Hello,

We sell home cockpits for racing and flight simulation and want to offer a motion kit with them: four linear actuators, one near each corner of the cockpit, with their power and control electronics and everything that fixes them to our frames. Together they must give heave, pitch and roll. We expect to sell 300 kits a year.

The kit must move 250 kg of cockpit and driver at 0.4 g, or 200 kg at 0.6 g, with 60 mm of stroke at up to 400 mm/s. It also plays road and engine vibration up to 100 Hz. Sessions last for hours, indoors.

Our frames are of 40-series aluminium profile with M8 slot nuts, and their side members are 80 mm high. The actuators will stand about 600 mm apart across the cockpit and 1,000 mm along it. Each may take up 120 x 110 mm in plan, fixings apart, and stand 600 mm high when fully raised. When lowered, the underside of the frame should be no more than 100 mm above the floor, so that people can still climb in. The feet stand loose on bare floors, must not mark them, and have to follow the cockpit's tilt.

Power comes from a 230 V household circuit: 500 W on average under full load, with peaks of 1.8 kW. Any box of electronics should stay within 400 x 350 x 110 mm, plugs apart, so that it fits behind the seat. A 12 mm finger must not reach anything that spins inside it. Customers carry the kit upstairs, so no single item may weigh over 15 kg. The PC connects by USB.

We need one stop switch for the whole kit. When it is pressed, or when the power fails, the cockpit must settle gently to its lowest position, so that the driver can get out.

Regards

**Design reasoning**

**1. What one corner has to lift**

- 250 kg at 0.4 g gives 250/4 x 9.81 x 1.4 = 860 N a corner. 200 kg at 0.6 g gives 785 N, so the first case governs the load on rod and frame.
- The kit's own parts that ride on the cockpit (at each corner an actuator's body, three brackets and half a cabinet) add an estimated 13.5 kg, or 13.5 x 9.81 x 1.4 = 185 N: 1,045 N in all.
- The full 60 mm between two sides tilts the cockpit by atan(60/600) = 5.7 degrees in roll and atan(60/1,000) = 3.4 degrees in pitch.

**2. Body on the frame, rod on the floor**

A body under the frame would raise the cockpit by the actuator's whole height, over 400 mm against the 100 mm allowed. So the body is bolted beside the frame and its rod points down. Lowered, the lowest bracket slot is 94.5 mm above the floor. A profile's bottom slot is 20 mm above its underside, so the frame's underside is at about 75 mm.

**3. Motor above the screw**

A motor beside the screw allows a shorter body. But an 80 mm motor next to even a 60 mm housing is 140 mm wide, and the limit is 120 mm. In line, the drive fits a 90 mm square tube, and the height limit allows it: 526 mm from floor to top with the rod out.

**4. Screw lead against motor speed**

The motor is a bought 750 W servo with an 80 mm flange, 2.39 N m and 3,000 rpm. Three leads compare as follows:

- 5 mm needs 4,800 rpm for 400 mm/s: too fast.
- 20 mm gives 2π x 2.39 x 0.9 / 0.02 = 680 N: too weak.
- 10 mm needs 2,400 rpm and gives 1,350 N, or 2,150 N at the drive's 7 A limit.

So the screw is a 16 x 10 ball screw, driven 1:1 through a backlash-free jaw coupling. Standing still under full payload takes at most about 1.3 N m, just over half the motor's rating. The rotor stores about 5 J at full speed, so it counts as another 2 x 5/0.4² = 62.5 kg to accelerate. At 0.4 g that adds 245 N: 1,290 N in all. For 200 kg at 0.6 g the same sum gives 63.5 x 9.81 x 1.6 + 62.5 x 9.81 x 0.6 = 1,365 N. That is just over the rated thrust, but it lasts only while the cockpit accelerates.

**5. A drive that goes in as one cartridge**

- **Thrust:** a matched pair of 7201 B bearings bears 14 kN at rest. They enter their aluminium block from below, so the cockpit's weight bears on a solid shoulder. They stand 0.6 mm proud of their seat, so the retainer clamps the bearings and not the block.
- **Side load:** the rod is 40 mm in diameter and runs in two PTFE-lined bushes, each 25 mm long. A side force of 470 N at the foot (0.45 x 1,045 N) acts 125 mm below the lower bush's middle. That bush takes 470 x 150/25 = 2.8 kN, or 2.8 MPa.
- **Rotation:** an acetal slider forks round two 8 mm rails, 70 mm apart. Peak torque loads each with 3.8/0.07 = 54 N.
- **Alignment:** the rails are pressed into both the guide block and the bearing block, so they line up bushes and screw before the drive enters the tube. The blocks are 81.4 mm wide in an 82 mm bore, which leaves room for the extrusion's tolerance. All seat on the same wall.
- **Rivet nuts:** the guide block is a cross, because it must pass the M8 rivet nuts inside the tube.

**6. Ends of the stroke**

Polyurethane buffers begin 2 mm beyond each end. Coming down at full speed, 76 kg a corner carries 76 x 0.4²/2 = 6 J, and the rotor about 5 J more. For these 11 J I estimate 5 mm of squeeze and 6 kN at the upper buffer, still to be tested. The weight does another 76 x 9.81 x 0.005 = 4 J on the way, so squeeze and force must be worked out again for 15 J. The slider reaches the bearing block only at 8 mm.

**7. A foot that tilts and stays put**

The acetal tip has a dome of 40 mm radius, which sits in an 18 degree cone in the floor cup. The dome runs out to about 26 degrees, so the tip can tilt 8 degrees before its edge touches; roll needs 5.7. A flat foot would stand on its edge. The cup rests on a 76 mm rubber pad: 1,045 N over 4,540 mm² is 0.23 MPa.

**8. Stop without a brake**

A holding brake would keep the cockpit up, and the driver with it. The ball screw can be driven backwards, so a relay on each drive disconnects the motor and shorts its windings. The motor then brakes the descent. The relay drops out on a stop, a power cut or a drive fault. If one drive fails, or only the second cabinet loses power, nothing yet shows that the other corners settle too: the loop must pass such a fault on to all four relays. The stop switch is normally closed, in a 24 V loop through the first cabinet, which passes the stop on to the second. Opening it also blocks the gate signals and cuts the mains to the link.

**9. Two cabinets, two drives in each**

One cabinet for four drives would weigh nearly 18 kg, against 15 kg allowed. Two weigh about 9 kg each.

- Each drive limits its input to 430 W: 4 x 430 = 1,720 W. At 450 W the drives alone would take the whole 1.8 kW, with nothing left for the two 24 V supplies of 26 W each.
- The 7 A limit is 9.9 A at the crest. The power module's 10 A rating is for a case at 25 degrees C, and hot it bears less, so its temperature at this limit must be worked out before release.
- A full descent of two corners releases 2 x 76 x 9.81 x 0.06 = 89 J, of which I estimate that 70 J returns. The link capacitors take about 50 J and a braking resistor the rest.
- Two 80 mm fans draw through the cover and blow over the boards. The air leaves between the heat sinks' fins and through the side walls.
- Extra posts round the power board's capacitors are meant to keep its resonance above the 100 Hz band.
- No bolt can be driven from a profile's slot into the M6 threads in a cabinet's sides, so two folded brackets hold each cabinet. Their ears reach those threads through notches in the back plate's edges. Their slots, at 40 mm pitch, fit one 80 mm member or two members further apart.

**10. Cables**

A power and an encoder cable leave each motor under a 16 mm hood and run downward, clamped to the tube. They end in keyed M20 sockets on the cabinet. A small controller links the PC's USB to an isolated CAN bus through both cabinets.

**11. Making it, at 1,200 actuators and 600 cabinets a year**

- Tube: 6063 extrusion, sawn and milled. Straight walls and side holes suit it.
- Blocks and motor adapter: milled 6061, with the bores that must align cut in one setting.
- Rod: turned C45 tube, ground and hard-chromed for the bushes.
- Cup, tip, nut carrier and steady: turned.
- Cabinet, hood and brackets: laser-cut and folded sheet. Press tools would not pay at this volume.
- Buffers: moulded polyurethane, without undercuts.
- Heat sinks: sawn from an extruded profile.
- Bought: motors, screws, bearings, bushes, rails, couplings, fans, 24 V supplies, connectors and stop switch.

**12. Assembly and service**

1. Fit bearings, retainer and upper buffer to the bearing block.
2. Join nut, slider, stop plate and carrier; fit the steady and the rod.
3. Pass the screw through the bearings; fit locknut, coupling and adapter.
4. Press the rails into the guide block, slide it over the rod and press the rails into the bearing block. Add the motor.
5. Set the rivet nuts and stand the tube on its end plates. Lower the drive until it lands on them, then fit the end and wall screws.
6. Fit tip, plugs, clamp, cap and hood.
7. Build each cabinet on its back plate, with the fan tray and cover last. Test earth and insulation.
8. Pack the twelve brackets with their fixings: 32 M8 x 20 bolts for the actuators' rivet nuts, 8 M6 x 16 for the cabinets', and 24 M8 x 16 with washers and slot nuts for the frame, two to a bracket.

Screws and rod threads get thread locker against vibration. For service, the drive comes out upward in one piece once the brackets, which cover some of the wall screws, and the hood, plugs, cap, end screws and wall screws are off.

**13. Check against the brief**

| Target | Verdict |
|---|---|
| 250 kg at 0.4 g, 200 kg at 0.6 g | Met in thrust for short accelerations, if the corners share the load evenly: 1,290 and 1,365 N needed, 1,350 N rated, 2,150 N peak. Not met up to full speed: see below |
| 60 mm stroke | Met, with 2 mm free at each end |
| 400 mm/s | Partly missed: see below |
| Vibration to 100 Hz | To be tested |
| 120 x 110 mm in plan, 600 mm high | Met: 106 x 92, 526 mm (528 in the run-out) |
| Frame 100 mm above the floor | Met: about 75 mm |
| Feet follow the tilt | Met in angle: 8 degrees against 5.7. In full roll the feet also stand 3 mm further apart, which the tips must take up by sliding in their cups: to be tested |
| No marks on floors | To be tested; the pads are black nitrile rubber, which can stain, so they should change to a non-marking grade |
| 500 W mean | To be tested; estimate 250 W a cabinet, which uses up the whole 500 W, so the losses over a session must be worked out first |
| 1.8 kW peak | To be tested; the drives' limits and the 24 V supplies add up to 4 x 430 + 2 x 26 = 1,772 W, which leaves 28 W for losses in supplies and rectifiers. The limit costs some speed (see below) |
| Cabinet 400 x 350 x 110 mm | Met: 355 x 300 x 92, or 355 x 344 x 108.5 with its brackets |
| 12 mm finger | Met: the grille's openings are 6.8 mm across |
| 15 kg an item | Met by estimate: about 9 kg for an actuator or cabinet |
| Gentle descent | To be tested, once the loop passes a fault in one drive or cabinet on to all four relays |
| Sessions of several hours | To be tested |
| 40-series frames, USB, one stop switch | Partly met: bracket slots at 40 mm pitch for actuators and cabinets, with bolts and slot nuts in the box, a USB controller, one switch that stops both cabinets. Still missing: the controller and the stop switch have no fixing to the frame in the model yet, and each needs a bracket |

Weak spots:

- Of a drive's 430 W, I estimate that 76.5%, or 329 W, reaches the rod. At 1,290 N that gives 329/1,290 = 0.255 m/s. With the full 250 kg, 0.4 g therefore holds only to about 255 mm/s, and with 200 kg, 0.6 g only to about 240 mm/s. The rest of the speed comes at lower acceleration. More speed would need more than 1.8 kW: 0.6 g at 400 mm/s takes 4 x 1,365 x 0.4 x 430/329 = 2,850 W. Question to the buyer: are these speeds enough, or may the peaks rise to about 2.9 kW?
- Rated thrust leaves nothing for an off-centre load. The heavier corner then draws on the 2,150 N peak, which the power limit allows only at low speed. The load on each corner must be worked out from the centre of gravity. Question to the buyer: where does it lie, with the driver seated?
- The motor sits in an almost closed tube, so its temperature over a long session must be measured. Its thermistor protects it.
- Heave, pitch and roll share one 60 mm stroke, so they cannot all be at full size at once.

design.py (build123d, millimetres) builds the pieces and their assembly, and ends with product, the parts list, where each made piece names the folder of its shop programs. Its other words: bodies: what moves as one, the first standing still; joins: how the copies of a body hold; joints: a tree, each at 0 in the pose drawn; stops: copies that meet at the end of a range; couples: gears, screws, belts and cables; cables: drawn only; order: each copy with the way it comes from, and how far; show: about six seconds of the product at work; beside: lies by the product; carries: the load of its use; yearly: how many are made in a year; spec: the ratings, loads, sizes and flows of such a product; drives: what moves each axis; tools: tool points with their payload; unit: two parts of one bought reducer or screw. Part 1 of 3:

FILE: design.py
"""Motion kit for simulator cockpits: four ball-screw actuators, two power cabinets and a USB controller."""

import math
from functools import cache

from build123d import *


# ---------------------------------------------------------------- Line-up: x, y, turn about z
ACTUATOR_SPOTS = [(17, 232, 195), (177, 100, -14), (326, 52, -14), (479, 0, -14)]
CABINET_SPOTS = [(-216, 22, 40), (-375, 70, 40)]
CONTROLLER_SPOT = (-217, -105, 40)
BRACKET_SPOT, BRACKET_STEP, BRACKET_COUNT = (-510, 185, 40), 14, 8  # nested behind the cabinets
LOCK_BEHIND, WALL_PLUG_BEHIND = (190, 440), (156, 320)  # to the right of a cabinet's middle and behind its back

# ---------------------------------------------------------------- Threads
PITCH = {2.5: 0.45, 3: 0.5, 4: 0.7, 5: 0.8, 6: 1.0, 8: 1.25}
CLEAR = {2.5: 2.9, 3: 3.4, 4: 4.5, 5: 5.5, 6: 6.6, 8: 9.0}
HEX_KEY = {2.5: 1.5, 3: 2, 4: 2.5, 5: 3, 6: 4}  # button and countersunk heads
CAP_HEAD = {3: (5.5, 2.5), 4: (7, 3), 5: (8.5, 4), 6: (10, 5)}  # ISO 4762: head, key
CSK_HEAD = 2.24  # ISO 10642: head over thread
PRESS_NUT = {3: (6.3, 1.5, 4.2), 4: (7.9, 2, 5.4)}  # body, height, shank
DRILL_POINT = 140
LEAD_IN = 0.5
HOOK_HOLE = (4.2, 5)  # for a DIN 1810 B hook spanner: diameter, depth

# ---------------------------------------------------------------- Actuator: foot
STROKE, RUN_OUT, OVERTRAVEL = 60, 2, 4  # beyond the stroke: free travel to each buffer, and the most that the lower one gives
PAD_D, PAD_T = 76, 1
CUP_PLATE_D, CUP_PLATE_T = 80, 4
CUP_D, CUP_H, CUP_BORE = 79.5, 23, 64
CUP_SLOPE, CUP_WELL_D, CUP_FLOOR = 18, 16, 3  # a cone, in which the tip's dome swivels and stays centred to 0.45 g
CUP_SCREW_PCD, CUP_SCREWS, CUP_TAP = 71, 3, 8
CUP_Z = PAD_T + CUP_PLATE_T
TIP_D, TIP_H = 39, 19
TIP_DOME, TIP_ROUND, TIP_CLEAR, TIP_HOOK_Z = 40, 3, 1, 12
TIP_THREAD, TIP_PITCH, TIP_SPIGOT, TIP_RELIEF = 32, 1.5, 14, 3
TIP_Z = CUP_Z + CUP_FLOOR + TIP_CLEAR
ROD_Z = TIP_Z + TIP_H

# ---------------------------------------------------------------- Actuator: body. Heights _H count from the tube's lower end
TUBE_W, TUBE_WALL, TUBE_L, TUBE_R = 90, 4, 398, 1
TUBE_Z = 121  # rod fully out
RED_T, DARK_T = 5, 2
TOP_NOTCH = (66, 4)
WALL_SCREW_ROWS = {"guide": (30, 64), "bearing": (55, 177), "cap": (55, 391)}  # spacing, height
WALL_CSK, WALL_SINK, WALL_TAP = 12, 0.4, 10
MOUNT_W, MOUNT_HS = 60, (26, 161)  # M8 bracket pattern
RIVET_NUT = {8: (17, 11, 15), 6: (13, 9, 13)}  # head, shank, length
RIVET_HEAD_T = 1
END_SCREW_PITCH, END_TAP = (64, 40), 15
UNDER_BORE = 42
HOOD_T, HOOD_R, HOOD_DEPTH, HOOD_HALF = 1, 1, 16, 32.4
HOOD_LOW_H, HOOD_CREASE_H = 249, 353
HOOD_SIDE_BEND, HOOD_SLOPE_BEND, HOOD_FACET_BEND = 78, 23, 6
HOOD_RAMP_W, HOOD_TAB_W, HOOD_TAB_L, HOOD_SCREW_W, HOOD_SCREW_H = 76, 80, 8.5, 72, 393.7
HOOD_VENTS, HOOD_VENT_PITCH, HOOD_VENT_H = 5, 7, 265
HOOK_Y, HOOK_SLOT, HOOK_H, HOOK_DROP = 37.7, (4, 14), 293, 3.5
PLUG_H, PLUG_SLOT_W, PLUG_SLOT_H = 333, 48, 317  # the slot is open to the top, so that the motor's sockets slide in
CABLE_D, CABLE_PITCH = 8, 24
CLAMP, CLAMP_H, CLAMP_SCREW_W, CLAMP_BITE = (58, 12, 10), 294, 46, 1.5

# ---------------------------------------------------------------- Actuator: drive
TUBE_STRAY = 0.6  # the blocks pass the smallest extruded bore; all seat on the front wall, and the back wall's screws are only snug
BLOCK_W, BLOCK_CORNER, BLOCK_LEAD_IN = TUBE_W - 2 * TUBE_WALL - TUBE_STRAY, 7, 1  # the cut corners pass the displaced air
ROD_D, ROD_PLAY, ROD_BORE = 40, 0.08, 30
ROD_THREAD, ROD_PITCH, ROD_SPIGOT, ROD_RELIEF, ROD_PILOT = 36, 1, 10, 2, 4
WIPER_D, WIPER_HEEL_GRIP, WIPER_LIP_GRIP = 48, 0.4, 0.8  # together they squeeze its section by 15%
GUIDE_L, GUIDE_ARMS, GUIDE_FILLET = 70, (54, 44), 8  # a cross, to pass the rivet nuts
GUIDE_LIP, GUIDE_LIP_D, GUIDE_WELL_D = 2, 41, 48
BUSH_D, BUSH_L = 44, 25  # ISO 3547 wrapped bush 40 x 44 x 25
RAIL_D, RAIL_W, RAIL_SEAT, RAIL_PRESS = 8, 70, 12, 0.03  # pressed into both blocks, the rails line up bushes and bearings
LOW_BUFFER, BUFFER_SEAT = (56, 49, 10), 2  # outside, bore, height: the rotor's 5 J at full speed squeeze it 2 mm, with 5 kN
TOP_BUFFER, BUFFER_FOOT, BUFFER_DRAFT = (42, 26, 18), 3, 1  # 11 J at full load and speed squeeze it 5 mm, with 6 kN; metal meets at 8 mm
CARRIER_D, CARRIER_T, CARRIER_BARREL_D, CARRIER_BARREL, CARRIER_TAP = 60, 10, 46, 18, 9.3
NUT_D, NUT_L, NUT_FLANGE_D, NUT_FLATS, NUT_FLANGE_T, NUT_PCD = 28, 57, 48, 40, 10, 38  # DIN 69051 nut, 16 x 10
NUT_ANGLES = (-45, 0, 45, 135, 180, 225)
SLIDER_SPAN, SLIDER_RING, SLIDER_LOBES, SLIDER_PLAY, SLIDER_FIT = 80, 58, (20, 30), 0.15, 0.05
STOP_D, STOP_BORE, STOP_T = 54, 20, 4  # on the nut: it meets the upper buffer and holds the slider down
SCREW_D, SCREW_LEAD, SCREW_TIP_D, SCREW_TIP_L = 16, 10, 10, 12
JOURNAL_D, LOCK_THREAD_L, COUPLING_SEAT_D, SCREW_KEY = 12, 12, 10, (5, 6)  # a hex key holds the screw against the locknut
STEADY_D, STEADY_L, STEADY_VENT, STEADY_VENT_PCD, STEADY_VENTS = 29.7, 8, 4, 21, 4
CLIP_GROOVE, CLIP_D, CLIP_T = 8, 16, 1  # DIN 6799
BEARING_D, BEARING_W, BEARING_LAND = 32, 10, 20  # 7201 B, which bears 14 kN along its axis at rest
THRUST_H, THRUST_T, THRUST_BORE, THRUST_WELL_D, SPIGOT_D, SPIGOT_L = 170, 39, 25, 56, 56, 3
RETAINER_D, RETAINER_T, RETAINER_PCD, RETAINER_TAP = 54, 4, 42, 10
RETAINER_GAP = 0.6  # a matched pair is up to 0.5 under its width (ISO 492) and still stands proud, so the retainer clamps it; its screws take 1.5 N m
LOCKNUT_AF, LOCKNUT_L, LOCKNUT_COLLAR = 19, 11, (18, 4)
HUB_D, HUB_L, JAW_GAP, JAW_ANGLE = 40, 17, 16, 36  # size 19 jaw coupling
HUB_SCREW_AT = (14.5, -5, HUB_L / 2)
MOTOR_W, MOTOR_L, MOTOR_FLANGE_T, MOTOR_PILOT, MOTOR_PCD, SHAFT_D, SHAFT_L = 80, 105, 8, 70, 90, 19, 35  # 80 mm servo flange
PILOT_L, MOTOR_TAP, MOTOR_CORNER = 3, 14, 6
ADAPTER_SCREW_PITCH, ADAPTER_TAP, ADAPTER_CBORE, ADAPTER_WINDOW = (66, 32), 14, (10, 21.5), (36, 44, 8)
PLUG, MOTOR_SOCKET, PLUG_GRIP = (18, 20, 24), (8, 14, 16), 0.04
CAP_SPIGOT, CAP_POCKET = 14, 72

BUFFER_H = GUIDE_L - BUFFER_SEAT
CARRIER_H = BUFFER_H + LOW_BUFFER[2] + RUN_OUT  # underside of its flange
NUT_H = CARRIER_H + CARRIER_T  # underside of the nut's flange
STOP_H = NUT_H + NUT_FLANGE_T
RETAINER_H = STOP_H + STOP_T + STROKE + RUN_OUT + TOP_BUFFER[2]
BEARING_H = RETAINER_H + RETAINER_T
LOCKNUT_H = BEARING_H + 2 * BEARING_W
HUB_H = LOCKNUT_H + LOCK_THREAD_L
MOTOR_H = HUB_H + HUB_L + JAW_GAP + SHAFT_L
THRUST_WELL, BEARING_SEAT = BEARING_H + RETAINER_GAP - THRUST_H, LOCKNUT_H - THRUST_H  # depths from the block's underside
ADAPTER_L = MOTOR_H - THRUST_H - THRUST_T
RAIL_L = THRUST_H - GUIDE_L + 2 * RAIL_SEAT
SCREW_END_H = STOP_H - NUT_L - RUN_OUT - OVERTRAVEL - 1  # lower end of the raceway
ROD_L = TUBE_Z + CARRIER_H - CARRIER_BARREL + ROD_PILOT - ROD_Z  # up to its shoulder
ROD_HOOK_Z = ROD_L - ROD_PILOT - 5  # between carrier and bushes
CABLE_X = TUBE_W / 2 + CABLE_D / 2

# ---------------------------------------------------------------- Cabinet, lying on its back: x across, y along, z toward the cover
CAB_W, CAB_L, CAB_D, CAB_R, PLATE_T = 300, 355, 90, 8, 3
WALL_T, WALL_R, WALL_INSET = 1.5, 1, 5
SIDE_FLANGE, SIDE_RETURN, END_FLANGE = 16, 20, 22
RIM_X, RIM_Y, BACK_END_X = 136.5, 158.5, 100  # screws round the plates
CELL_PITCH, CELL_AF, CELL_WEB, CELL_TOP = 20, 16.8, 3.2, 62.5
# Vent cells, column by column from the top. Each names its open rhombi: right, upper left, lower left. "-" is no cell
CELLS = ["r r r", "rl ul rul rul", "ru - rul ru", "rul rul rul rul", "rul rul rul", "- rul - ru", "rul ul rul ru", "ul ru rl rul",
         "rl rul ul u", "- rul - r", "rul rul rul", "rul rul ul rul", "rul - rl ru", "rul rul rul rul", "ul ul ul"]
GRILLE, GRILLE_T, GRILLE_STUD_PITCH = (248, 124), 1, (200, 110)
FLANGE_NUT = (10, 1, 4.6)  # M4, serrated, on grille and braking resistor: flange, its thickness, height
SIDE_VENT_PITCH, SIDE_VENT_SIDE, SIDE_VENT_AT, SIDE_VENT_ROWS = 13.4, 7, (53.5, 59), (8, 7, 6)
CAB_MOUNT_Y = 154.5  # M6 rivet nuts
TRAY_Z, TRAY_SCREW_YS, TRAY_SCREW_Z, TRAY_EAR = 62, (-48.5, 95.5), 74, 11.5
TRAY_CORNER_GAP = 0.6
TRAY_SPACER = (8, 4.2, 16.5)  # it reaches past the flanges, so that the tray lifts out
FAN_W, FAN_T, FAN_PITCH, FAN_BORE, FAN_X, FAN_Y = 80, 20, 71.5, 76, 82, 32.5
RESISTOR, RESISTOR_PITCH, RESISTOR_AT, RESISTOR_FOOT = (65, 47.5, 25), (35, 37), (-110, 55), 3.5
SOCKET_XS, SOCKET_D, SOCKET_BORE, SOCKET_L, SOCKET_FLANGE = (-97, -52, 52, 97), 20, 15, 16, (24, 2)  # M20 x 1 panel sockets
ELBOW_H, ELBOW_AXIS, ELBOW_L = 13, 7.5, 30
# Inside the cabinet
# The fans draw through the grille into the tray and blow on the servo boards. From there the air's only way is between the heat sinks,
# outward through their fins (2 m/s) and up the ducts to the side vents
AIR_GAP = 0.3  # round tray and ducts
DUCT_T, DUCT_R, DUCT_W, DUCT_LEDGE, DUCT_NOTCH_D, DUCT_SCREW_Z, DUCT_TAP = 1, 1, 112, 7, 10, 8, 7
GROMMET = (16, 12, 20, 1.5)  # hole, bore, lip, its thickness
CUT_OUT = (16, 8)  # on the braking resistor
SINK, SINK_BASE, SINK_RIB, SINK_FIN, SINK_FINS, SINK_X, SINK_Y = (117, 100, 25), 5, 10, 2, 8, 67.5, 50.5
SINK_FOOT_PITCH, SINK_TAP = 70, 9
SERVO_BOARD, SERVO_HOLES, SPACER_L, BOARD_T, ACCESS_D = (115, 120), (105, 90), 10, 1.6, 6.4
MODULE, MODULE_AT, MODULE_SCREW_W = (44.4, 22, 5.4), (-22, -2), 38.1  # SDIP-25L, set on heat-sink paste
MODULE_ROWS, MODULE_DRILLS = 25.23, {-1: 1.1, 1: 1.5}
MODULE_LEADS = {-1: (0, 2.35, 5.95, 8.3, 10.65, 14.25, 16.6, 20.2, 22.55, 24.9, 28.5, 30.85, 34.45, 36.8, 39.15, 41.5), 1: (0.25, 4.95, 9.65, 14.35, 20.85, 27.35, 32.05, 36.75, 41.45)}
POWER_BOARD, POWER_CORNERS, POWER_AT = (130, 130), (120, 120), (-47, -81)
POWER_POSTS = ((-55, -34), (4, -56), (5, -12), (-25, 17))  # round the link capacitors: the board rings at 150 Hz, above the kit's band
BUS_BOARD, BUS_HOLES, BUS_AT = (60, 72), ((-25.5, -31), (-25.5, 31), (8, -31), (8, 31)), (112.5, -42)
STANDOFF_D, STANDOFF_L = 4.2, 12
BUS_PORTS = {"bus in": (-26, 16, 13), "bus out": (-7, 16, 13), "lock in": (11, 11, 9), "lock out": (25, 11, 9)}  # along the board, window
PSU, PSU_AT, PSU_SCREW_W = (51, 78, 28), (53, -110), 55
INLET, INLET_FLANGE, INLET_Y, INLET_SCREW_W = (47, 28, 46), (56, 46, 2), -112, 38  # IEC 60320 C14
EARTH_AT, WALL_EARTH_AT, TAG = (92, -141), (-150, 18), (8, 4.3, 0.8)
END_EARTH_X, FLANGE_EARTH_Y, TRAY_EARTH_X, COVER_EARTH_AT, WELD_STUD = 100, -60, 40, (0, 125), (5.5, 0.8, 10)  # weld stud: flange, its height, length
WALL_X, WALL_Y = CAB_W / 2 - WALL_INSET, CAB_L / 2 - WALL_INSET
WALL_DEPTH = CAB_D - 2 * PLATE_T
SINK_TOP = PLATE_T + SINK[2]
TRAY_X = WALL_X - WALL_T - TRAY_SPACER[2]
TRAY_YS = (TRAY_SCREW_YS[0] - TRAY_EAR, TRAY_SCREW_YS[1] + TRAY_EAR)
DUCT_X = SINK_X + SINK[0] / 2
GRILLE_Y = FAN_Y - CELL_PITCH / 4
MOTOR_EARTH_XS = (sum(SOCKET_XS[:2]) / 2, sum(SOCKET_XS[2:]) / 2)
CELL_STEP = CELL_PITCH * math.cos(math.radians(30))

# ---------------------------------------------------------------- Controller, lying on its back
CASE_W, CASE_L, CASE_H, CASE_WAIST, LID_T = 45.5, 75, 18, 39, 2
CASE_SCREW_PITCH, CASE_TAP = (35.5, 65), 8
CASE_ROOM, CASE_FLOOR, CASE_BOSS, CASE_LEDGE = ((35, 52), (26, 71)), 1.5, 3, (9, 15)
LINK_HOLES, LINK_PLAY = ((-13, -19), (13, 19)), 0.5
USB_WINDOW = (12, 9.5, 2)  # it passes the largest micro-B overmould, 10.6 x 8.5
RJ45_RECESS, BUS_BAY_W = 15, 20  # the bus plug lies in a bay that is open at the end and the back, where a finger reaches its latch
LINK_Z = CASE_FLOOR + CASE_BOSS
RJ45_Y = RJ45_RECESS - CASE_L / 2

# ---------------------------------------------------------------- Cockpit bracket
BRACKET_T, BRACKET_R, BRACKET_L, BRACKET_W, BRACKET_LEG = 4, 4, 165, 98, 50
PROFILE_PITCH = 40  # 40-series profile, M8 slot nuts

# ---------------------------------------------------------------- Cabinet bracket, of the same sheet
CAB_EAR_W, CAB_EAR_PLAY = 26, 1  # the ears pass notches in the back plate
CAB_BRACKET_LIP, CAB_BRACKET_LEG, CAB_BRACKET_GAP = 16, 26, 2.5  # the gap keeps the lip off the back plate
CAB_BRACKET_L = 2 * CAB_MOUNT_Y + CAB_EAR_W
CAB_BRACKET_NEST = (110, 119, 128, 137)  # behind the cockpit brackets, along their diagonal

# ---------------------------------------------------------------- Lock switch, plugs and cables
LOCK_BOX, LOCK_BUTTON_Z, WALL_PLUG, USB_PLUG, USB_BEHIND = (68, 68, 53), 63, (37, 45), (15, 24, 7), 44
CORD_D, PATCH_D, LEAD_D, SIGNAL_D, WIRE_D, FAN_LEAD_D = 7, 5.5, 4.5, 3.5, 2.5, 3
BEND = 3.6  # radius over diameter
LANE_PITCH, FLOOR_LANE_Y, CABLE_BEHIND, CABINET_TURN_X = 10, 380, 74, 235
# Where leads plug into the boards, from each board's middle
SERVO_PORTS = {"motor": (-22, 60), "encoder": (22, 60), "link": (-22, -60), "bus": (22, -60)}
POWER_PORTS = {"mains": (52, -37), "supply": (52, -14), "coil": (52, 16), "link 1": (-42.5, 35), "link 2": (20, 45), "brake": (-55, -10)}
BUS_HEADERS = {"supply": (-22, -21), "coil": (-22, -11), "drive 1": (0, -2), "drive 2": (-20, 3), "fan 1": (-14, 22), "fan 2": (-2, 22), "cut-out": (-1, -24)}
PORT_H, POWER_HEADER_H, BUS_HEADER_H = 4, 12, 7
RJ45_PINS_BACK, RJ45_PEGS, LOCK_PINS_BACK, LOCK_PEG = 15, (7.62, 11.43, 3.2), 9, (4.32, 3)  # pins behind the edge; pegs ahead of them, apart, hole
FUSE_AT, FUSE_PEG_D = (38, -29.75), 2.7
BRAKE_PITCH, BRAKE_PEGS = 5.7, (-3.18, 12.34, 3)  # pegs beside the pins' middle, apart, hole

ON = (Align.CENTER, Align.CENTER, Align.MIN)
UNDER = (Align.CENTER, Align.CENTER, Align.MAX)
FLIP = Rot(180, 0, 0)


# ================================================================ Shared features
def grid(width, length):
    return [(x * width / 2, y * length / 2) for x, y in ((-1, -1), (1, -1), (1, 1), (-1, 1))]


def polar(diameter, angles):
    return [(diameter / 2 * math.cos(math.radians(a)), diameter / 2 * math.sin(math.radians(a))) for a in angles]


def evenly(count, start=0):
    return [start + 360 * k / count for k in range(count)]


def facing(at, way):
    return Plane(origin=at, z_dir=way).location


def outline(points, plane=Plane.XY):
    """A closed polygon on the plane; a third number rounds that corner."""
    with BuildSketch() as sketch:
        with BuildLine():
            Polyline([p[:2] for p in points], close=True)
        make_face()
        for x, y, *radius in points:
            if radius:
                fillet(sketch.vertices().sort_by_distance((x, y, 0))[0], radius[0])
    return plane * sketch.sketch


def turned(points):
    """The half section (diameter, z) of a round piece."""
    return outline([(d / 2, *rest) for d, *rest in points], Plane.XZ)


def drill_depth(d, depth):
    return depth + 2 * PITCH[d]


def point_length(d):
    return d / 2 / math.tan(math.radians(DRILL_POINT / 2))


@cache
def tapped(d, depth):
    """A blind tapped hole, down from z = 0."""
    core, full = d - PITCH[d], drill_depth(d, depth)
    with BuildPart() as hole:
        revolve(turned([(0, 0), (d, 0), (d, -depth), (core, -depth), (core, -full), (0, -full - point_length(core))]), Axis.Z)
    return hole.part


def fold(plane, length, angle, thickness, radius):
    """Bends the sheet that lies on plane, at y < 0, about its x axis, and gives the plane of the flange."""
    hinge = Axis(plane.from_local_coords((0, 0, thickness + radius if angle > 0 else -radius)), plane.x_dir * math.copysign(1, angle))
    edge = outline([(-length / 2, 0), (length / 2, 0), (length / 2, thickness), (-length / 2, thickness)], Plane.XZ)
    revolve(plane * edge, hinge, abs(angle))
    origin = Vector(Vertex(plane.origin).rotate(hinge, abs(angle)))
    return Plane(origin, plane.x_dir, plane.z_dir.rotate(Axis((0, 0, 0), hinge.direction), abs(angle)))


def edge_at(plane, x, y, heading):
    """The plane of an edge of a sheet: its y points out of the sheet, heading degrees from the sheet's y."""
    return Plane(plane.location * Pos(x, y) * Rot(0, 0, heading))


def round_edges(part, diameter, *heights):
    return [e for e in part.edges().filter_by(GeomType.CIRCLE) if abs(e.radius - diameter / 2) < 0.01 and any(abs(e.arc_center.Z - z) < 0.01 for z in heights)]


def cut_square(width, corner):
    half, cut = width / 2, width / 2 - corner
    return outline([(half, -cut), (half, cut), (cut, half), (-cut, half), (-half, cut), (-half, -cut), (-cut, -half), (cut, -half)])


def block_outline():
    return Pos(0, -TUBE_STRAY / 2) * cut_square(BLOCK_W, BLOCK_CORNER)


def motor_outline():
    return cut_square(MOTOR_W, MOTOR_CORNER)


def wall_holes(row, base_h, half=BLOCK_W / 2, middle=-TUBE_STRAY / 2):
    """Where a row of wall screws enters a piece that begins at base_h: point and outward direction."""
    width, height = WALL_SCREW_ROWS[row]
    return [((x, middle + side * half, height - base_h), (0, side, 0)) for side in (-1, 1) for x in (-width / 2, width / 2)]


def hook_holes(diameter, z):
    return [((side * diameter / 2, 0, z), (side, 0, 0)) for side in (-1, 1)]


# ================================================================ Standard parts
def key_socket(across_flats, z, depth):
    extrude(Plane.XY.offset(z) * Face(Wire.make_polygon(polar(across_flats / math.cos(math.pi / 6), evenly(6)))), amount=-depth, mode=Mode.SUBTRACT)


def shank(d, length):
    return [(0, -length), (0.8 * d, -length), (d, 0.1 * d - length)]


def make_cap_screw(d, length):
    head, key = CAP_HEAD[d]
    with BuildPart() as screw:
        revolve(turned([*shank(d, length), (d, 0), (head, 0), (head, 0.9 * d), (head - 0.2 * d, d), (0, d)]), Axis.Z)
        key_socket(key, d, 0.55 * d)
    return screw.part


def make_button_screw(d, length):
    with BuildPart() as screw:
        with BuildSketch(Plane.XZ):
            with BuildLine():
                Polyline((0.4 * d, 0.55 * d), (0, 0.55 * d), *[(x / 2, z) for x, z in shank(d, length)], (d / 2, 0), (0.95 * d, 0), (0.95 * d, 0.08 * d))
                RadiusArc((0.95 * d, 0.08 * d), (0.4 * d, 0.55 * d), -d)
            make_face()
        revolve(axis=Axis.Z)
        key_socket(HEX_KEY[d], 0.55 * d, 0.35 * d)
    return screw.part


def make_csk_screw(d, length):
    with BuildPart() as screw:
        revolve(turned([*shank(d, length), (d, (1 - CSK_HEAD) * d / 2), (CSK_HEAD * d, 0), (0, 0)]), Axis.Z)
        key_socket(HEX_KEY[d], 0, 0.4 * d)
    return screw.part


def make_fan_screw():
    with BuildPart() as screw:
        revolve(turned([(0, -9.5), (1, -9.5), (4.8, -5.7), (4.8, 0), (9.1, 0), (9.1, 2.3), (6.1, 4), (0, 4)]), Axis.Z)
        with Locations(Pos(0, 0, 4), Pos(0, 0, 4) * Rot(0, 0, 90)):
            Box(4.5, 1, 2, align=UNDER, mode=Mode.SUBTRACT)
    return screw.part


def make_hex_nut(d, across_flats, height):
    with BuildPart() as nut:
        with BuildSketch():
            RegularPolygon(across_flats / 2, 6, major_radius=False)
            Circle(d / 2, mode=Mode.SUBTRACT)
        extrude(amount=height)
    return nut.part


def make_flange_nut():
    flange, thickness, height = FLANGE_NUT
    with BuildPart() as nut:
        Cylinder(flange / 2, thickness, align=ON)
        with BuildSketch():
            RegularPolygon(7 / 2, 6, major_radius=False)
        extrude(amount=height)
        Hole(4 / 2)
    return nut.part


def make_grommet():
    hole, bore, lip, t = GROMMET
    with BuildPart() as grommet:
        revolve(turned([(bore, -t), (lip, -t, 1), (lip, 0), (hole, 0), (hole, WALL_T), (lip, WALL_T), (lip, WALL_T + t, 1), (bore, WALL_T + t)]), Axis.Z)
    return grommet.part


def make_ring(outside, bore, height):
    with BuildPart() as ring:
        with BuildSketch():
            Circle(outside / 2)
            Circle(bore / 2, mode=Mode.SUBTRACT)
        extrude(amount=height)
    return ring.part


def make_pin(d, length):
    with BuildPart() as pin:
        Cylinder(d / 2, length, align=ON)
        chamfer(pin.edges().filter_by(GeomType.CIRCLE), LEAD_IN)
    return pin.part


def make_press_nut(d):
    body, height, neck = PRESS_NUT[d]
    with BuildPart() as nut:
        revolve(turned([(d, -0.9), (neck, -0.9), (neck, 0), (body, 0), (body, height), (d, height)]), Axis.Z)
    return nut.part


def make_tray_spacer():
    """Its shoulder bears on the wall, and its shank is clinched like a press nut's."""
    (body, bore, length), neck = TRAY_SPACER, PRESS_NUT[4][2]
    with BuildPart() as spacer:
        revolve(turned([(bore, -0.9), (neck, -0.9), (neck, 0), (body, 0), (body, length), (bore, length)]), Axis.Z)
    return spacer.part


def make_rivet_nut(d, grip):
    """As set: its shank has folded into a bead behind the wall."""
    head, body, length = RIVET_NUT[d]
    with BuildPart() as nut:
        revolve(turned([(d, -length), (body, -length), (body, -grip - 1.5), (body + 2.4, -grip - 1.5), (body + 2.4, -grip), (body, -grip), (body, 0),
                        (head, 0), (head, RIVET_HEAD_T / 2), (head - 1, RIVET_HEAD_T), (d, RIVET_HEAD_T)]), Axis.Z)
    return nut.part


def make_weld_stud(flange):
    height, length = WELD_STUD[1:]
    with BuildPart() as stud:
        revolve(turned([(0, 0), (flange, 0), (flange, height), (4, height), (4, length - LEAD_IN), (3, length), (0, length)]), Axis.Z)
    return stud.part


def make_clip():
    with BuildPart() as clip:
        with BuildSketch():
            Circle(CLIP_D / 2)
            Circle(CLIP_GROOVE / 2, mode=Mode.SUBTRACT)
            Rectangle(CLIP_D, 0.8 * CLIP_GROOVE, align=(Align.MIN, Align.CENTER), mode=Mode.SUBTRACT)
        extrude(amount=CLIP_T)
    return clip.part


# ================================================================ Actuator: outer pieces
def mount_holes():
    return [((x, side * TUBE_W / 2, h), (0, side, 0)) for side in (-1, 1) for h in MOUNT_HS for x in (-MOUNT_W / 2, MOUNT_W / 2)]


def make_body_tube():
    hood_face = Plane.YZ.offset(TUBE_W / 2)
    with BuildPart() as tube:
        with BuildSketch():
            RectangleRounded(TUBE_W, TUBE_W, TUBE_R)
            Rectangle(TUBE_W - 2 * TUBE_WALL, TUBE_W - 2 * TUBE_WALL, mode=Mode.SUBTRACT)
        extrude(amount=TUBE_L)
        with Locations(*[facing(*hole) for row in WALL_SCREW_ROWS for hole in wall_holes(row, 0, TUBE_W / 2, 0)]):
            CounterSinkHole(CLEAR[5] / 2, WALL_CSK / 2, TUBE_WALL + 1, 90)
        with Locations(*[facing(*hole) for hole in mount_holes()]):
            Hole(RIVET_NUT[8][1] / 2, TUBE_WALL + 1)
        with BuildSketch(hood_face):
            with Locations((0, TUBE_L)):
                RectangleRounded(PLUG_SLOT_W, 2 * (TUBE_L - PLUG_SLOT_H), 5)
            with Locations((-HOOK_Y, HOOK_H), (HOOK_Y, HOOK_H)):
                SlotOverall(HOOK_SLOT[1], HOOK_SLOT[0], rotation=90)
            with Locations((-HOOD_SCREW_W / 2, HOOD_SCREW_H), (HOOD_SCREW_W / 2, HOOD_SCREW_H)):
                Circle(3 / 2)
            with Locations((-CLAMP_SCREW_W / 2, CLAMP_H), (CLAMP_SCREW_W / 2, CLAMP_H)):
                Circle(4 / 2)
        extrude(amount=-TUBE_WALL, mode=Mode.SUBTRACT)
    return tube.part


def make_top_cap():
    with BuildPart() as cap:
        with BuildSketch():
            RectangleRounded(TUBE_W, TUBE_W, TUBE_R)
        extrude(amount=RED_T)
        extrude(block_outline(), amount=CAP_SPIGOT, dir=(0, 0, -1))
        chamfer(cap.faces().sort_by(Axis.Z)[0].edges(), BLOCK_LEAD_IN)
        Cylinder(CAP_POCKET / 2, CAP_SPIGOT, align=UNDER, mode=Mode.SUBTRACT)
        with Locations(*[facing(*hole) for hole in wall_holes("cap", TUBE_L)]):
            add(tapped(5, WALL_TAP), mode=Mode.SUBTRACT)
    return cap.part


def make_top_plate():
    with BuildPart() as plate:
        with BuildSketch():
            RectangleRounded(TUBE_W, TUBE_W, TUBE_R)
            with Locations((0, -TUBE_W / 2), (0, TUBE_W / 2)):
                RectangleRounded(TOP_NOTCH[0], 2 * TOP_NOTCH[1], 2, mode=Mode.SUBTRACT)
        extrude(amount=DARK_T)
    return plate.part


def end_sheet(thickness, bore):
    with BuildPart() as plate:
        with BuildSketch():
            RectangleRounded(TUBE_W, TUBE_W, TUBE_R)
            Circle(bore / 2, mode=Mode.SUBTRACT)
            with Locations(*grid(*END_SCREW_PITCH)):
                Circle(CLEAR[5] / 2, mode=Mode.SUBTRACT)
        extrude(amount=thickness)
    return plate.part


def make_end_plate():
    return end_sheet(RED_T, WIPER_D - WIPER_HEEL_GRIP)


def make_under_plate():
    return end_sheet(DARK_T, UNDER_BORE)


def make_hood():
    """Its face lies on z = 0 with the crease at y = 0; sides and slope fold up toward the tube."""
    t, r, low = HOOD_T, HOOD_R, HOOD_LOW_H - HOOD_CREASE_H
    side_bend, slope_bend = math.radians(HOOD_SIDE_BEND), math.radians(HOOD_SLOPE_BEND)
    reach = lambda depth: (depth - (r + t) * (1 - math.cos(side_bend))) / math.sin(side_bend)  # along a side, to that depth
    wall, behind = reach(HOOD_DEPTH - 0.4), reach(HOOD_DEPTH + TUBE_WALL + 0.4)
    slope = (HOOD_DEPTH - t - (2 * r + t) * (1 - math.cos(slope_bend))) / math.sin(slope_bend)
    tab_y = (2 * r + t) * math.sin(slope_bend) + slope * math.cos(slope_bend)
    side_low, side_top, neck = low + 4, -1, HOOK_H - HOOD_CREASE_H - 5
    crease, eaves, roof = HOOD_HALF - 1, HOOD_HALF + 1.4, HOOD_RAMP_W / 2
    with BuildPart() as hood:
        with BuildSketch():
            add(outline([(4 - HOOD_HALF, low), (HOOD_HALF - 4, low), (HOOD_HALF, side_low), (HOOD_HALF, side_top), (crease, side_top), (crease, 0),
                         (-crease, 0), (-crease, side_top), (-HOOD_HALF, side_top), (-HOOD_HALF, side_low)]))
            for hand in (-1, 1):
                with Locations(*[(hand * (HOOD_HALF - 9), HOOD_VENT_H - HOOD_CREASE_H + k * HOOD_VENT_PITCH) for k in range(HOOD_VENTS)]):
                    SlotOverall(14, 2, rotation=hand * 45, mode=Mode.SUBTRACT)
        extrude(amount=t)
        for hand in (-1, 1):
            middle = (side_low + side_top) / 2
            side = fold(edge_at(Plane.XY, hand * HOOD_HALF, middle, -90 * hand), side_top - side_low, HOOD_SIDE_BEND, t, r)
            edge = [(side_top, 0), (side_top, wall), (neck + 6, wall), (neck + 6, behind + 3), (neck - HOOK_DROP, behind + 3), (neck - HOOK_DROP, behind),
                    (neck, behind), (neck, wall), (neck - 4, wall), (side_low, 3), (side_low, 0)]
            extrude(outline([(hand * (middle - y), v) for y, v in edge], side), amount=t, dir=side.z_dir)
            base = wall - 1.5
            facet = fold(edge_at(side, hand * (middle - side_top), wall - base / 2, 90 * hand), base, HOOD_FACET_BEND, t, r)
            extrude(outline([(-hand * base / 2, 0), (hand * base / 2, 0), (hand * (base / 2 - 1), tab_y - 5), (hand * (base / 2 - 2), tab_y - 5), (-hand * base / 2, 2)], facet), amount=t, dir=facet.z_dir)
        ramp = fold(Plane.XY, 2 * crease, HOOD_SLOPE_BEND, t, r)
        extrude(outline([(-crease, 0), (crease, 0), (eaves, 3), (roof, slope), (-roof, slope), (-eaves, 3)], ramp), amount=t, dir=ramp.z_dir)
        tab = fold(edge_at(ramp, 0, slope, 0), 2 * roof, -HOOD_SLOPE_BEND, t, r)
        with BuildSketch(tab):
            add(outline([(-roof, 0), (roof, 0), (HOOD_TAB_W / 2, 1.5, 1), (HOOD_TAB_W / 2, HOOD_TAB_L, 2), (-HOOD_TAB_W / 2, HOOD_TAB_L, 2), (-HOOD_TAB_W / 2, 1.5, 1)]))
            with Locations(*[(x, HOOD_SCREW_H - HOOD_CREASE_H - tab_y) for x in (-HOOD_SCREW_W / 2, HOOD_SCREW_W / 2)]):
                Circle(CLEAR[3] / 2, mode=Mode.SUBTRACT)
        extrude(amount=t)
    return hood.part


def make_rod():
    """Its lower end is at z = 0."""
    d, top, root = ROD_D - ROD_PLAY, ROD_L + ROD_SPIGOT, ROD_THREAD - 1.5 * ROD_PITCH
    with BuildPart() as rod:
        revolve(turned([(TIP_THREAD + 1, 0), (d - 2, 0), (d, 1), (d, ROD_L - LEAD_IN), (d - 1, ROD_L), (root, ROD_L), (root, ROD_L + ROD_RELIEF),
                        (ROD_THREAD, ROD_L + ROD_RELIEF), (ROD_THREAD, top - 0.8), (ROD_THREAD - 1.6, top), (ROD_BORE + 1, top), (ROD_BORE, top - LEAD_IN),
                        (ROD_BORE, TIP_SPIGOT + 2 + TIP_RELIEF), (TIP_THREAD + 0.4, TIP_SPIGOT + 2 + TIP_RELIEF), (TIP_THREAD + 0.4, TIP_SPIGOT + 2),
                        (TIP_THREAD, TIP_SPIGOT + 2), (TIP_THREAD, LEAD_IN)]), Axis.Z)
        with Locations(*[facing(*hole) for hole in hook_holes(d, ROD_HOOK_Z)]):
            Hole(HOOK_HOLE[0] / 2, HOOK_HOLE[1] + 1)
    return rod.part


def make_tip():
    top, root = TIP_H + TIP_SPIGOT, TIP_THREAD - 1.6 * TIP_PITCH
    rim = TIP_DOME - math.sqrt(TIP_DOME**2 - TIP_D**2 / 4)
    with BuildPart() as tip:
        with BuildSketch(Plane.XZ) as section:
            with BuildLine():
                Polyline([(d / 2, z) for d, z in ((TIP_D, rim), (TIP_D, TIP_H), (root, TIP_H), (root, TIP_H + TIP_RELIEF), (TIP_THREAD, TIP_H + TIP_RELIEF),
                                                  (TIP_THREAD, top - 1), (TIP_THREAD - 2, top), (0, top), (0, 0))])
                RadiusArc((0, 0), (TIP_D / 2, rim), -TIP_DOME)
            make_face()
            fillet(section.vertices().sort_by_distance((TIP_D / 2, rim, 0))[0], TIP_ROUND)
        revolve(axis=Axis.Z)
        with Locations(*[facing(*hole) for hole in hook_holes(TIP_D, TIP_HOOK_Z)]):
            Hole(HOOK_HOLE[0] / 2, HOOK_HOLE[1])
    return tip.part


def cup_cone(diameter):
    """The height of the cup's cone, which touches the tip's dome."""
    slope = math.radians(CUP_SLOPE)
    return CUP_FLOOR + TIP_CLEAR + TIP_DOME * (1 - 1 / math.cos(slope)) + diameter / 2 * math.tan(slope)


def make_cup():
    with BuildPart() as cup:
        Cylinder(CUP_D / 2, CUP_H, align=ON)
        revolve(turned([(0, CUP_FLOOR), (CUP_WELL_D, CUP_FLOOR), (CUP_WELL_D, cup_cone(CUP_WELL_D)), (CUP_BORE, cup_cone(CUP_BORE)), (CUP_BORE, CUP_H), (0, CUP_H)]), Axis.Z, mode=Mode.SUBTRACT)
        chamfer(round_edges(cup, CUP_D, CUP_H) + round_edges(cup, CUP_BORE, CUP_H), 1)
        with Locations(*[Pos(p) * FLIP for p in polar(CUP_SCREW_PCD, evenly(CUP_SCREWS))]):
            add(tapped(3, CUP_TAP), mode=Mode.SUBTRACT)
    return cup.part


def make_cup_plate():
    with BuildPart() as plate:
        Cylinder(CUP_PLATE_D / 2, CUP_PLATE_T, align=ON)
        with Locations(*[Pos(p) * FLIP for p in polar(CUP_SCREW_PCD, evenly(CUP_SCREWS))]):
            CounterSinkHole(CLEAR[3] / 2, 3 * CSK_HEAD / 2, CUP_PLATE_T, 90)
    return plate.part


def make_floor_pad():
    with BuildPart() as pad:
        Cylinder(PAD_D / 2, PAD_T, align=ON)
    return pad.part


# ================================================================ Actuator: inner pieces
def guide_outline():
    half, x, y = BLOCK_W / 2, GUIDE_ARMS[1] / 2, GUIDE_ARMS[0] / 2
    quarter = [(half, y, 2), (x, y, GUIDE_FILLET), (x, half, 2)]
    upper = quarter + [(-a, b, r) for a, b, r in reversed(quarter)]
    return Pos(0, -TUBE_STRAY / 2) * outline(upper + [(a, -b, r) for a, b, r in reversed(upper)])


def make_guide_block():
    well = GUIDE_LIP + 2 * BUSH_L
    with BuildPart() as block:
        extrude(guide_outline(), amount=GUIDE_L, dir=(0, 0, 1))
        chamfer(block.faces().sort_by(Axis.Z)[0].edges(), BLOCK_LEAD_IN)
        revolve(turned([(0, 0), (GUIDE_LIP_D, 0), (GUIDE_LIP_D, GUIDE_LIP), (BUSH_D, GUIDE_LIP), (BUSH_D, well - LEAD_IN), (BUSH_D + 2 * LEAD_IN, well), (GUIDE_WELL_D, well),
                        (GUIDE_WELL_D, BUFFER_H), (LOW_BUFFER[0] + 0.4, BUFFER_H), (LOW_BUFFER[0] + 0.4, GUIDE_L), (0, GUIDE_L)]), Axis.Z, mode=Mode.SUBTRACT)
        with Locations((-RAIL_W / 2, 0, GUIDE_L), (RAIL_W / 2, 0, GUIDE_L)):
            Hole((RAIL_D - RAIL_PRESS) / 2, RAIL_SEAT)
        with Locations(*[Pos(p) * FLIP for p in grid(*END_SCREW_PITCH)]):
            add(tapped(5, END_TAP), mode=Mode.SUBTRACT)
        with Locations(*[facing(*hole) for hole in wall_holes("guide", 0)]):
            add(tapped(5, WALL_TAP), mode=Mode.SUBTRACT)
    return block.part


def make_bearing_block():
    """The bearings go in from below, so that the load bears on a solid shoulder."""
    top = THRUST_T + SPIGOT_L
    with BuildPart() as block:
        extrude(block_outline(), amount=THRUST_T, dir=(0, 0, 1))
        chamfer(block.faces().sort_by(Axis.Z)[0].edges(), BLOCK_LEAD_IN)
        Cylinder(SPIGOT_D / 2 - 0.02, top, align=ON)
        revolve(turned([(0, 0), (THRUST_WELL_D, 0), (THRUST_WELL_D, THRUST_WELL), (BEARING_D, THRUST_WELL), (BEARING_D, BEARING_SEAT), (THRUST_BORE, BEARING_SEAT),
                        (THRUST_BORE, top), (0, top)]), Axis.Z, mode=Mode.SUBTRACT)
        chamfer(round_edges(block, THRUST_WELL_D, 0) + round_edges(block, BEARING_D, THRUST_WELL) + round_edges(block, SPIGOT_D - 0.04, top), LEAD_IN)
        with Locations(*[Pos(p) * FLIP for p in polar(RAIL_W, (0, 180))]):
            CounterSinkHole((RAIL_D - RAIL_PRESS) / 2, RAIL_D / 2 + LEAD_IN, RAIL_SEAT, 90)
        with Locations(*[Pos(p) * FLIP for p in grid(*ADAPTER_SCREW_PITCH)]):
            CounterBoreHole(CLEAR[5] / 2, ADAPTER_CBORE[0] / 2, ADAPTER_CBORE[1], THRUST_T)
        with Locations(*[Pos(*p, THRUST_WELL) * FLIP for p in polar(RETAINER_PCD, evenly(4))]):
            add(tapped(4, RETAINER_TAP), mode=Mode.SUBTRACT)
        with Locations(*[facing(*hole) for hole in wall_holes("bearing", THRUST_H)]):
            add(tapped(5, WALL_TAP), mode=Mode.SUBTRACT)
    return block.part


def countersunk_ring(outside, bore, thickness, screw, places):
    with BuildPart() as ring:
        Cylinder(outside / 2, thickness, align=ON)
        Hole(bore / 2)
        with Locations(*[(*p, thickness) for p in places]):
            CounterSinkHole(CLEAR[screw] / 2, screw * CSK_HEAD / 2, thickness, 90)
    return ring.part


def make_retainer():
    return countersunk_ring(RETAINER_D, THRUST_BORE, RETAINER_T, 4, polar(RETAINER_PCD, evenly(4)))


def make_stop_plate():
    return countersunk_ring(STOP_D, STOP_BORE, STOP_T, 5, polar(NUT_PCD, NUT_ANGLES))


def make_motor_adapter():
    with BuildPart() as adapter:
        extrude(motor_outline(), amount=ADAPTER_L, dir=(0, 0, 1))
        with Locations((0, 0, ADAPTER_L)):
            CounterBoreHole(SPIGOT_D / 2, MOTOR_PILOT / 2, PILOT_L + 1, ADAPTER_L)
        chamfer(round_edges(adapter, SPIGOT_D, 0) + round_edges(adapter, MOTOR_PILOT, ADAPTER_L), LEAD_IN)
        with BuildSketch(Plane.XZ):
            with Locations((0, ADAPTER_L / 2)):
                RectangleRounded(*ADAPTER_WINDOW)
        extrude(amount=MOTOR_W, both=True, mode=Mode.SUBTRACT)
        with Locations(*[(*p, ADAPTER_L) for p in polar(MOTOR_PCD, evenly(4, 45))]):
            add(tapped(6, MOTOR_TAP), mode=Mode.SUBTRACT)
        with Locations(*[Pos(p) * FLIP for p in grid(*ADAPTER_SCREW_PITCH)]):
            add(tapped(5, ADAPTER_TAP), mode=Mode.SUBTRACT)
    return adapter.part


def make_nut_carrier():
    """The underside of its flange is at z = 0. The rod's ground outside pilots in its mouth."""
    low, seat = -CARRIER_BARREL, ROD_PILOT - CARRIER_BARREL
    roof = seat + ROD_SPIGOT + 1
    with BuildPart() as carrier:
        revolve(turned([(ROD_D + 1, low), (CARRIER_BARREL_D - 1, low), (CARRIER_BARREL_D, low + LEAD_IN), (CARRIER_BARREL_D, 0), (CARRIER_D, 0),
                        (CARRIER_D, CARRIER_T - LEAD_IN), (CARRIER_D - 1, CARRIER_T), (NUT_D + 1, CARRIER_T), (NUT_D, CARRIER_T - LEAD_IN), (NUT_D, roof),
                        (ROD_THREAD + 0.4, roof), (ROD_THREAD + 0.4, roof - ROD_RELIEF), (ROD_THREAD, roof - ROD_RELIEF), (ROD_THREAD, seat),
                        (ROD_D, seat), (ROD_D, low + LEAD_IN)]), Axis.Z)
        with Locations(*[(*p, CARRIER_T) for p in polar(NUT_PCD, NUT_ANGLES)]):
            add(tapped(5, CARRIER_TAP), mode=Mode.SUBTRACT)
    return carrier.part


def nut_flange(play=0):
    with BuildSketch() as flange:
        Circle(NUT_FLANGE_D / 2 + play)
        Rectangle(2 * NUT_FLANGE_D, NUT_FLATS + 2 * play, mode=Mode.INTERSECT)
        fillet(flange.vertices(), 4)
    return flange.sketch


def slider_outline():
    """Four lobes; two of them fork round the rails."""
    half, fork = SLIDER_SPAN / 2, (RAIL_D + SLIDER_PLAY) / 2
    ring = lambda across: math.sqrt(SLIDER_RING**2 - across**2) / 2
    wide, narrow, root = SLIDER_LOBES[1] / 2, SLIDER_LOBES[0] / 2, (RAIL_W - RAIL_D) / 2 - 1
    quarter = [(root, fork, 3.5), (half, fork, 1), (half, narrow, 2), (ring(2 * narrow) + 2, narrow, 5), (wide, ring(2 * wide) + 2, 5), (wide, half, 5)]
    upper = quarter + [(-a, b, r) for a, b, r in reversed(quarter)]
    return outline(upper + [(a, -b, r) for a, b, r in reversed(upper)])


def make_slider():
    with BuildPart() as slider:
        with BuildSketch():
            add(slider_outline())
            add(nut_flange(SLIDER_FIT), mode=Mode.SUBTRACT)
        extrude(amount=NUT_FLANGE_T)
    return slider.part


def make_steady():
    with BuildPart() as steady:
        with BuildSketch():
            Circle(STEADY_D / 2)
            Circle(SCREW_TIP_D / 2 + 0.05, mode=Mode.SUBTRACT)
            with PolarLocations(STEADY_VENT_PCD / 2, STEADY_VENTS):
                Circle(STEADY_VENT / 2, mode=Mode.SUBTRACT)
        extrude(amount=STEADY_L)
        chamfer(round_edges(steady, STEADY_D, 0), LEAD_IN)
    return steady.part


def make_lower_buffer():
    return make_ring(*LOW_BUFFER)


def make_upper_buffer():
    """Its foot, at z = 0, centres it in the bearing block's well."""
    (outside, bore, height), foot = TOP_BUFFER, THRUST_WELL_D - 0.4
    taper = height * math.tan(math.radians(BUFFER_DRAFT))
    with BuildPart() as buffer:
        revolve(turned([(bore - taper, 0), (foot, 0), (foot, BUFFER_FOOT), (outside + taper, BUFFER_FOOT, 1), (outside - taper, height, 1), (bore + taper, height, 1)]), Axis.Z)
    return buffer.part


def make_cable_clamp():
    """Its foot lies along x at y = 0."""
    length, height, thickness = CLAMP
    with BuildPart() as clamp:
        with BuildSketch():
            RectangleRounded(length, height, 1, align=(Align.CENTER, Align.MIN))
            with Locations((-CABLE_PITCH / 2, 0), (CABLE_PITCH / 2, 0)):
                SlotOverall(2 * (CABLE_D - CLAMP_BITE), CABLE_D, rotation=90, mode=Mode.SUBTRACT)
        extrude(amount=thickness)
        with Locations(*[facing((x, height, thickness / 2), (0, 1, 0)) for x in (-CLAMP_SCREW_W / 2, CLAMP_SCREW_W / 2)]):
            Hole(CLEAR[4] / 2, height)
    return clamp.part


def make_wiper():
    with BuildPart() as wiper:
        revolve(turned([(ROD_D - WIPER_LIP_GRIP, 0), (41.5, 0), (43, 2), (44.5, 0), (WIPER_D, 0), (WIPER_D, RED_T), (41, RED_T), (41, 2)]), Axis.Z)
    return wiper.part


def make_ball_screw():
    """The lower end of its raceway is at z = 0."""
    shoulder, seat, clip = BEARING_H - SCREW_END_H, HUB_H - SCREW_END_H, -STEADY_L - 0.1
    with BuildPart() as screw:
        revolve(turned([(0, -SCREW_TIP_L), (SCREW_TIP_D - 1, -SCREW_TIP_L), (SCREW_TIP_D, LEAD_IN - SCREW_TIP_L), (SCREW_TIP_D, clip - CLIP_T - 0.05),
                        (CLIP_GROOVE, clip - CLIP_T - 0.05), (CLIP_GROOVE, clip), (SCREW_TIP_D, clip), (SCREW_TIP_D, 0), (SCREW_D, 0), (SCREW_D, shoulder),
                        (JOURNAL_D, shoulder), (JOURNAL_D, seat - LEAD_IN), (JOURNAL_D - 1, seat), (COUPLING_SEAT_D, seat), (COUPLING_SEAT_D, seat + HUB_L - LEAD_IN),
                        (COUPLING_SEAT_D - 1, seat + HUB_L), (0, seat + HUB_L)]), Axis.Z)
        key_socket(SCREW_KEY[0], seat + HUB_L, SCREW_KEY[1])
    return screw.part


def make_ball_nut():
    with BuildPart() as nut:
        with BuildSketch():
            add(nut_flange())
            with Locations(*polar(NUT_PCD, NUT_ANGLES)):
                Circle(CLEAR[5] / 2, mode=Mode.SUBTRACT)
        extrude(amount=NUT_FLANGE_T)
        Cylinder(NUT_D / 2 - 0.01, NUT_L - NUT_FLANGE_T, align=UNDER)
        chamfer(nut.faces().sort_by(Axis.Z)[0].edges(), LEAD_IN)
        Hole(SCREW_D / 2 + 0.05)
    return nut.part


def make_locknut():
    collar, height = LOCKNUT_COLLAR
    with BuildPart() as nut:
        Cylinder(collar / 2, height, align=ON)
        with BuildSketch(Plane.XY.offset(height)):
            RegularPolygon(LOCKNUT_AF / 2, 6, major_radius=False)
        extrude(amount=LOCKNUT_L - height)
        Hole(JOURNAL_D / 2)
    return nut.part


def jaw_section(inner, z0, z1, angle):
    return outline([(inner, z0), (HUB_D / 2, z0), (HUB_D / 2, z1), (inner, z1)], Plane.XZ).rotate(Axis.Z, angle)


def make_coupling_hub(bore):
    x, y, z = HUB_SCREW_AT
    with BuildPart() as hub:
        Cylinder(HUB_D / 2, HUB_L, align=ON)
        for angle in evenly(3, 30):
            revolve(jaw_section(11, HUB_L, HUB_L + JAW_GAP - 2, angle - JAW_ANGLE / 2), Axis.Z, JAW_ANGLE)
        Hole(bore / 2)
        Box(HUB_D, 1.5, HUB_L, align=(Align.MIN, Align.CENTER, Align.MIN), mode=Mode.SUBTRACT)
        with Locations(facing((x, y, z), (0, -1, 0))):
            Cylinder(4.5, HUB_D, align=ON, mode=Mode.SUBTRACT)
            Hole(CLEAR[5] / 2, -y)
            Hole(5 / 2, HUB_D)
    return hub.part


def make_spider():
    with BuildPart() as spider:
        for angle in evenly(6):
            revolve(jaw_section(10, 0, JAW_GAP, angle + JAW_ANGLE / 2 - 30), Axis.Z, 60 - JAW_ANGLE)
        Cylinder(10.8, JAW_GAP, align=ON)
        Hole(6)
    return spider.part


def rotor_section(gap):
    return turned([(0, -SHAFT_L), (SHAFT_D - 1 + gap, -SHAFT_L), (SHAFT_D + gap, LEAD_IN - SHAFT_L), (SHAFT_D + gap, 16 - gap / 2), (42 + 8 * gap, 16 - gap / 2),
                   (42 + 8 * gap, 66 + gap / 2), (15 + gap, 66 + gap / 2), (15 + gap, 92 + gap), (0, 92 + gap)])

def make_servo_motor():
    """Its mounting face is at z = 0, with the shaft below."""
    with BuildPart() as motor:
        extrude(motor_outline(), amount=MOTOR_L - 22, dir=(0, 0, 1))
        with BuildSketch(Plane.XY.offset(MOTOR_FLANGE_T)):
            with Locations(*grid(MOTOR_W, MOTOR_W)):
                RectangleRounded(28, 28, 6)
        extrude(amount=MOTOR_L, mode=Mode.SUBTRACT)
        Cylinder(34, MOTOR_L, align=ON)
        fillet(round_edges(motor, 68, MOTOR_L), 4)
        Cylinder(MOTOR_PILOT / 2 - 0.02, PILOT_L, align=UNDER)
        with PolarLocations(MOTOR_PCD / 2, 4, 45):
            Hole(CLEAR[6] / 2)
        revolve(rotor_section(0.1), Axis.Z, mode=Mode.SUBTRACT)
        with Locations(*[(MOTOR_W / 2, y, PLUG_H - MOTOR_H) for y in (-CABLE_PITCH / 2, CABLE_PITCH / 2)]):
            add(motor_socket())
    return motor.part


def make_servo_rotor():
    with BuildPart() as rotor:
        revolve(rotor_section(0), Axis.Z)
    return rotor.part


def motor_socket(grip=0):
    """It stands out along x; one corner is cut off as a key."""
    height, y, z = MOTOR_SOCKET[0], (MOTOR_SOCKET[1] - grip) / 2, (MOTOR_SOCKET[2] - grip) / 2
    with BuildPart() as socket:
        extrude(outline([(-y, -z), (y, -z), (y, z - 4), (y - 4, z), (-y, z)], Plane.YZ), amount=height, dir=(1, 0, 0))
    return socket.part


def make_motor_plug():
    with BuildPart() as plug:
        Box(*PLUG, align=(Align.MIN, Align.CENTER, Align.CENTER))
        fillet(plug.edges().filter_by(Axis.X), 3)
        add(motor_socket(PLUG_GRIP), mode=Mode.SUBTRACT)
    return plug.part


# ================================================================ Cabinet
COVER_SCREWS = [(x, y) for x in (-RIM_X, 0, RIM_X) for y in (-RIM_Y, 0, RIM_Y) if x or y]
BACK_SCREWS = [(x, y) for x in (-RIM_X, RIM_X) for y in (-RIM_Y, 0, RIM_Y)] + grid(2 * BACK_END_X, 2 * RIM_Y)
SINK_FEET = [(-SINK_FOOT_PITCH / 2, (SINK_RIB - SINK[1]) / 2), (SINK_FOOT_PITCH / 2, (SINK[1] - SINK_RIB) / 2)]
SINK_SCREWS = [(side * SINK_X + x, SINK_Y + y) for side in (-1, 1) for x, y in SINK_FEET]
MODULE_SCREWS = [(MODULE_AT[0] + side * MODULE_SCREW_W / 2, MODULE_AT[1]) for side in (-1, 1)]
SINK_ENDS = [((end * SINK[0] / 2, y, DUCT_SCREW_Z), (end, 0, 0)) for end in (-1, 1) for _, y in SINK_FEET]
GRILLE_STUDS = [(x, GRILLE_Y + y) for x, y in grid(*GRILLE_STUD_PITCH)]
POWER_HOLES = grid(*POWER_CORNERS) + list(POWER_POSTS)
STANDOFFS = [(POWER_AT[0] + x, POWER_AT[1] + y) for x, y in POWER_HOLES] + [(BUS_AT[0] + x, BUS_AT[1] + y) for x, y in BUS_HOLES]
PSU_SCREWS = [(PSU_AT[0], PSU_AT[1] + side * PSU_SCREW_W / 2) for side in (-1, 1)]
FAN_SCREWS = [(side * FAN_X + x, FAN_Y + y) for side in (-1, 1) for x, y in grid(FAN_PITCH, FAN_PITCH)]
RESISTOR_SCREWS = [(RESISTOR_AT[0] + y, RESISTOR_AT[1] + z) for y, z in grid(*RESISTOR_PITCH)]
INLET_SCREWS = [(INLET_Y, CAB_D / 2 + side * INLET_SCREW_W / 2) for side in (-1, 1)]
CORNER = WALL_T + WALL_R  # from a wall's outer face to where its flange begins


def vent_cells():
    """Each cell's centre and its open rhombi."""
    return [((k - len(CELLS) // 2) * CELL_STEP, CELL_TOP - CELL_PITCH * (row + (k + 1) % 2 / 2), cell)
            for k, column in enumerate(CELLS) for row, cell in enumerate(column.split()) if cell != "-"]


def make_cover():
    band = (len(CELLS) - 1) * CELL_STEP + 2
    with BuildPart() as cover:
        with BuildSketch():
            RectangleRounded(CAB_W, CAB_L, CAB_R)
        extrude(amount=PLATE_T)
        with BuildSketch():
            with Locations(*[cell[:2] for cell in vent_cells()]):
                RegularPolygon(CELL_AF / 2, 6, major_radius=False)
            Rectangle(band, CAB_L, mode=Mode.INTERSECT)
        extrude(amount=PLATE_T, mode=Mode.SUBTRACT)
        with Locations(*[(*p, PLATE_T) for p in COVER_SCREWS]):
            CounterSinkHole(CLEAR[4] / 2, 4 * CSK_HEAD / 2, PLATE_T, 90)
    return cover.part


def make_grille():
    """Bright sheet behind the cover's cells; three rhombi leave a three-armed web in each."""
    side = (CELL_AF - CELL_WEB) / math.sqrt(3)
    start = CELL_WEB / math.sqrt(3)
    rhombus = outline([(start, 0), (start + side / 2, -side * math.sqrt(3) / 2), (start + side, 0), (start + side / 2, side * math.sqrt(3) / 2)])
    with BuildPart() as grille:
        with BuildSketch():
            with Locations((0, GRILLE_Y)):
                RectangleRounded(*GRILLE, 3)
            with Locations(*GRILLE_STUDS):
                Circle(WELD_STUD[0] / 2 + 0.25, mode=Mode.SUBTRACT)
            with Locations(*[Pos(x, y) * Rot(0, 0, 120 * "rul".index(k)) for x, y, cell in vent_cells() for k in cell]):
                add(rhombus, mode=Mode.SUBTRACT)
        extrude(amount=GRILLE_T)
    return grille.part
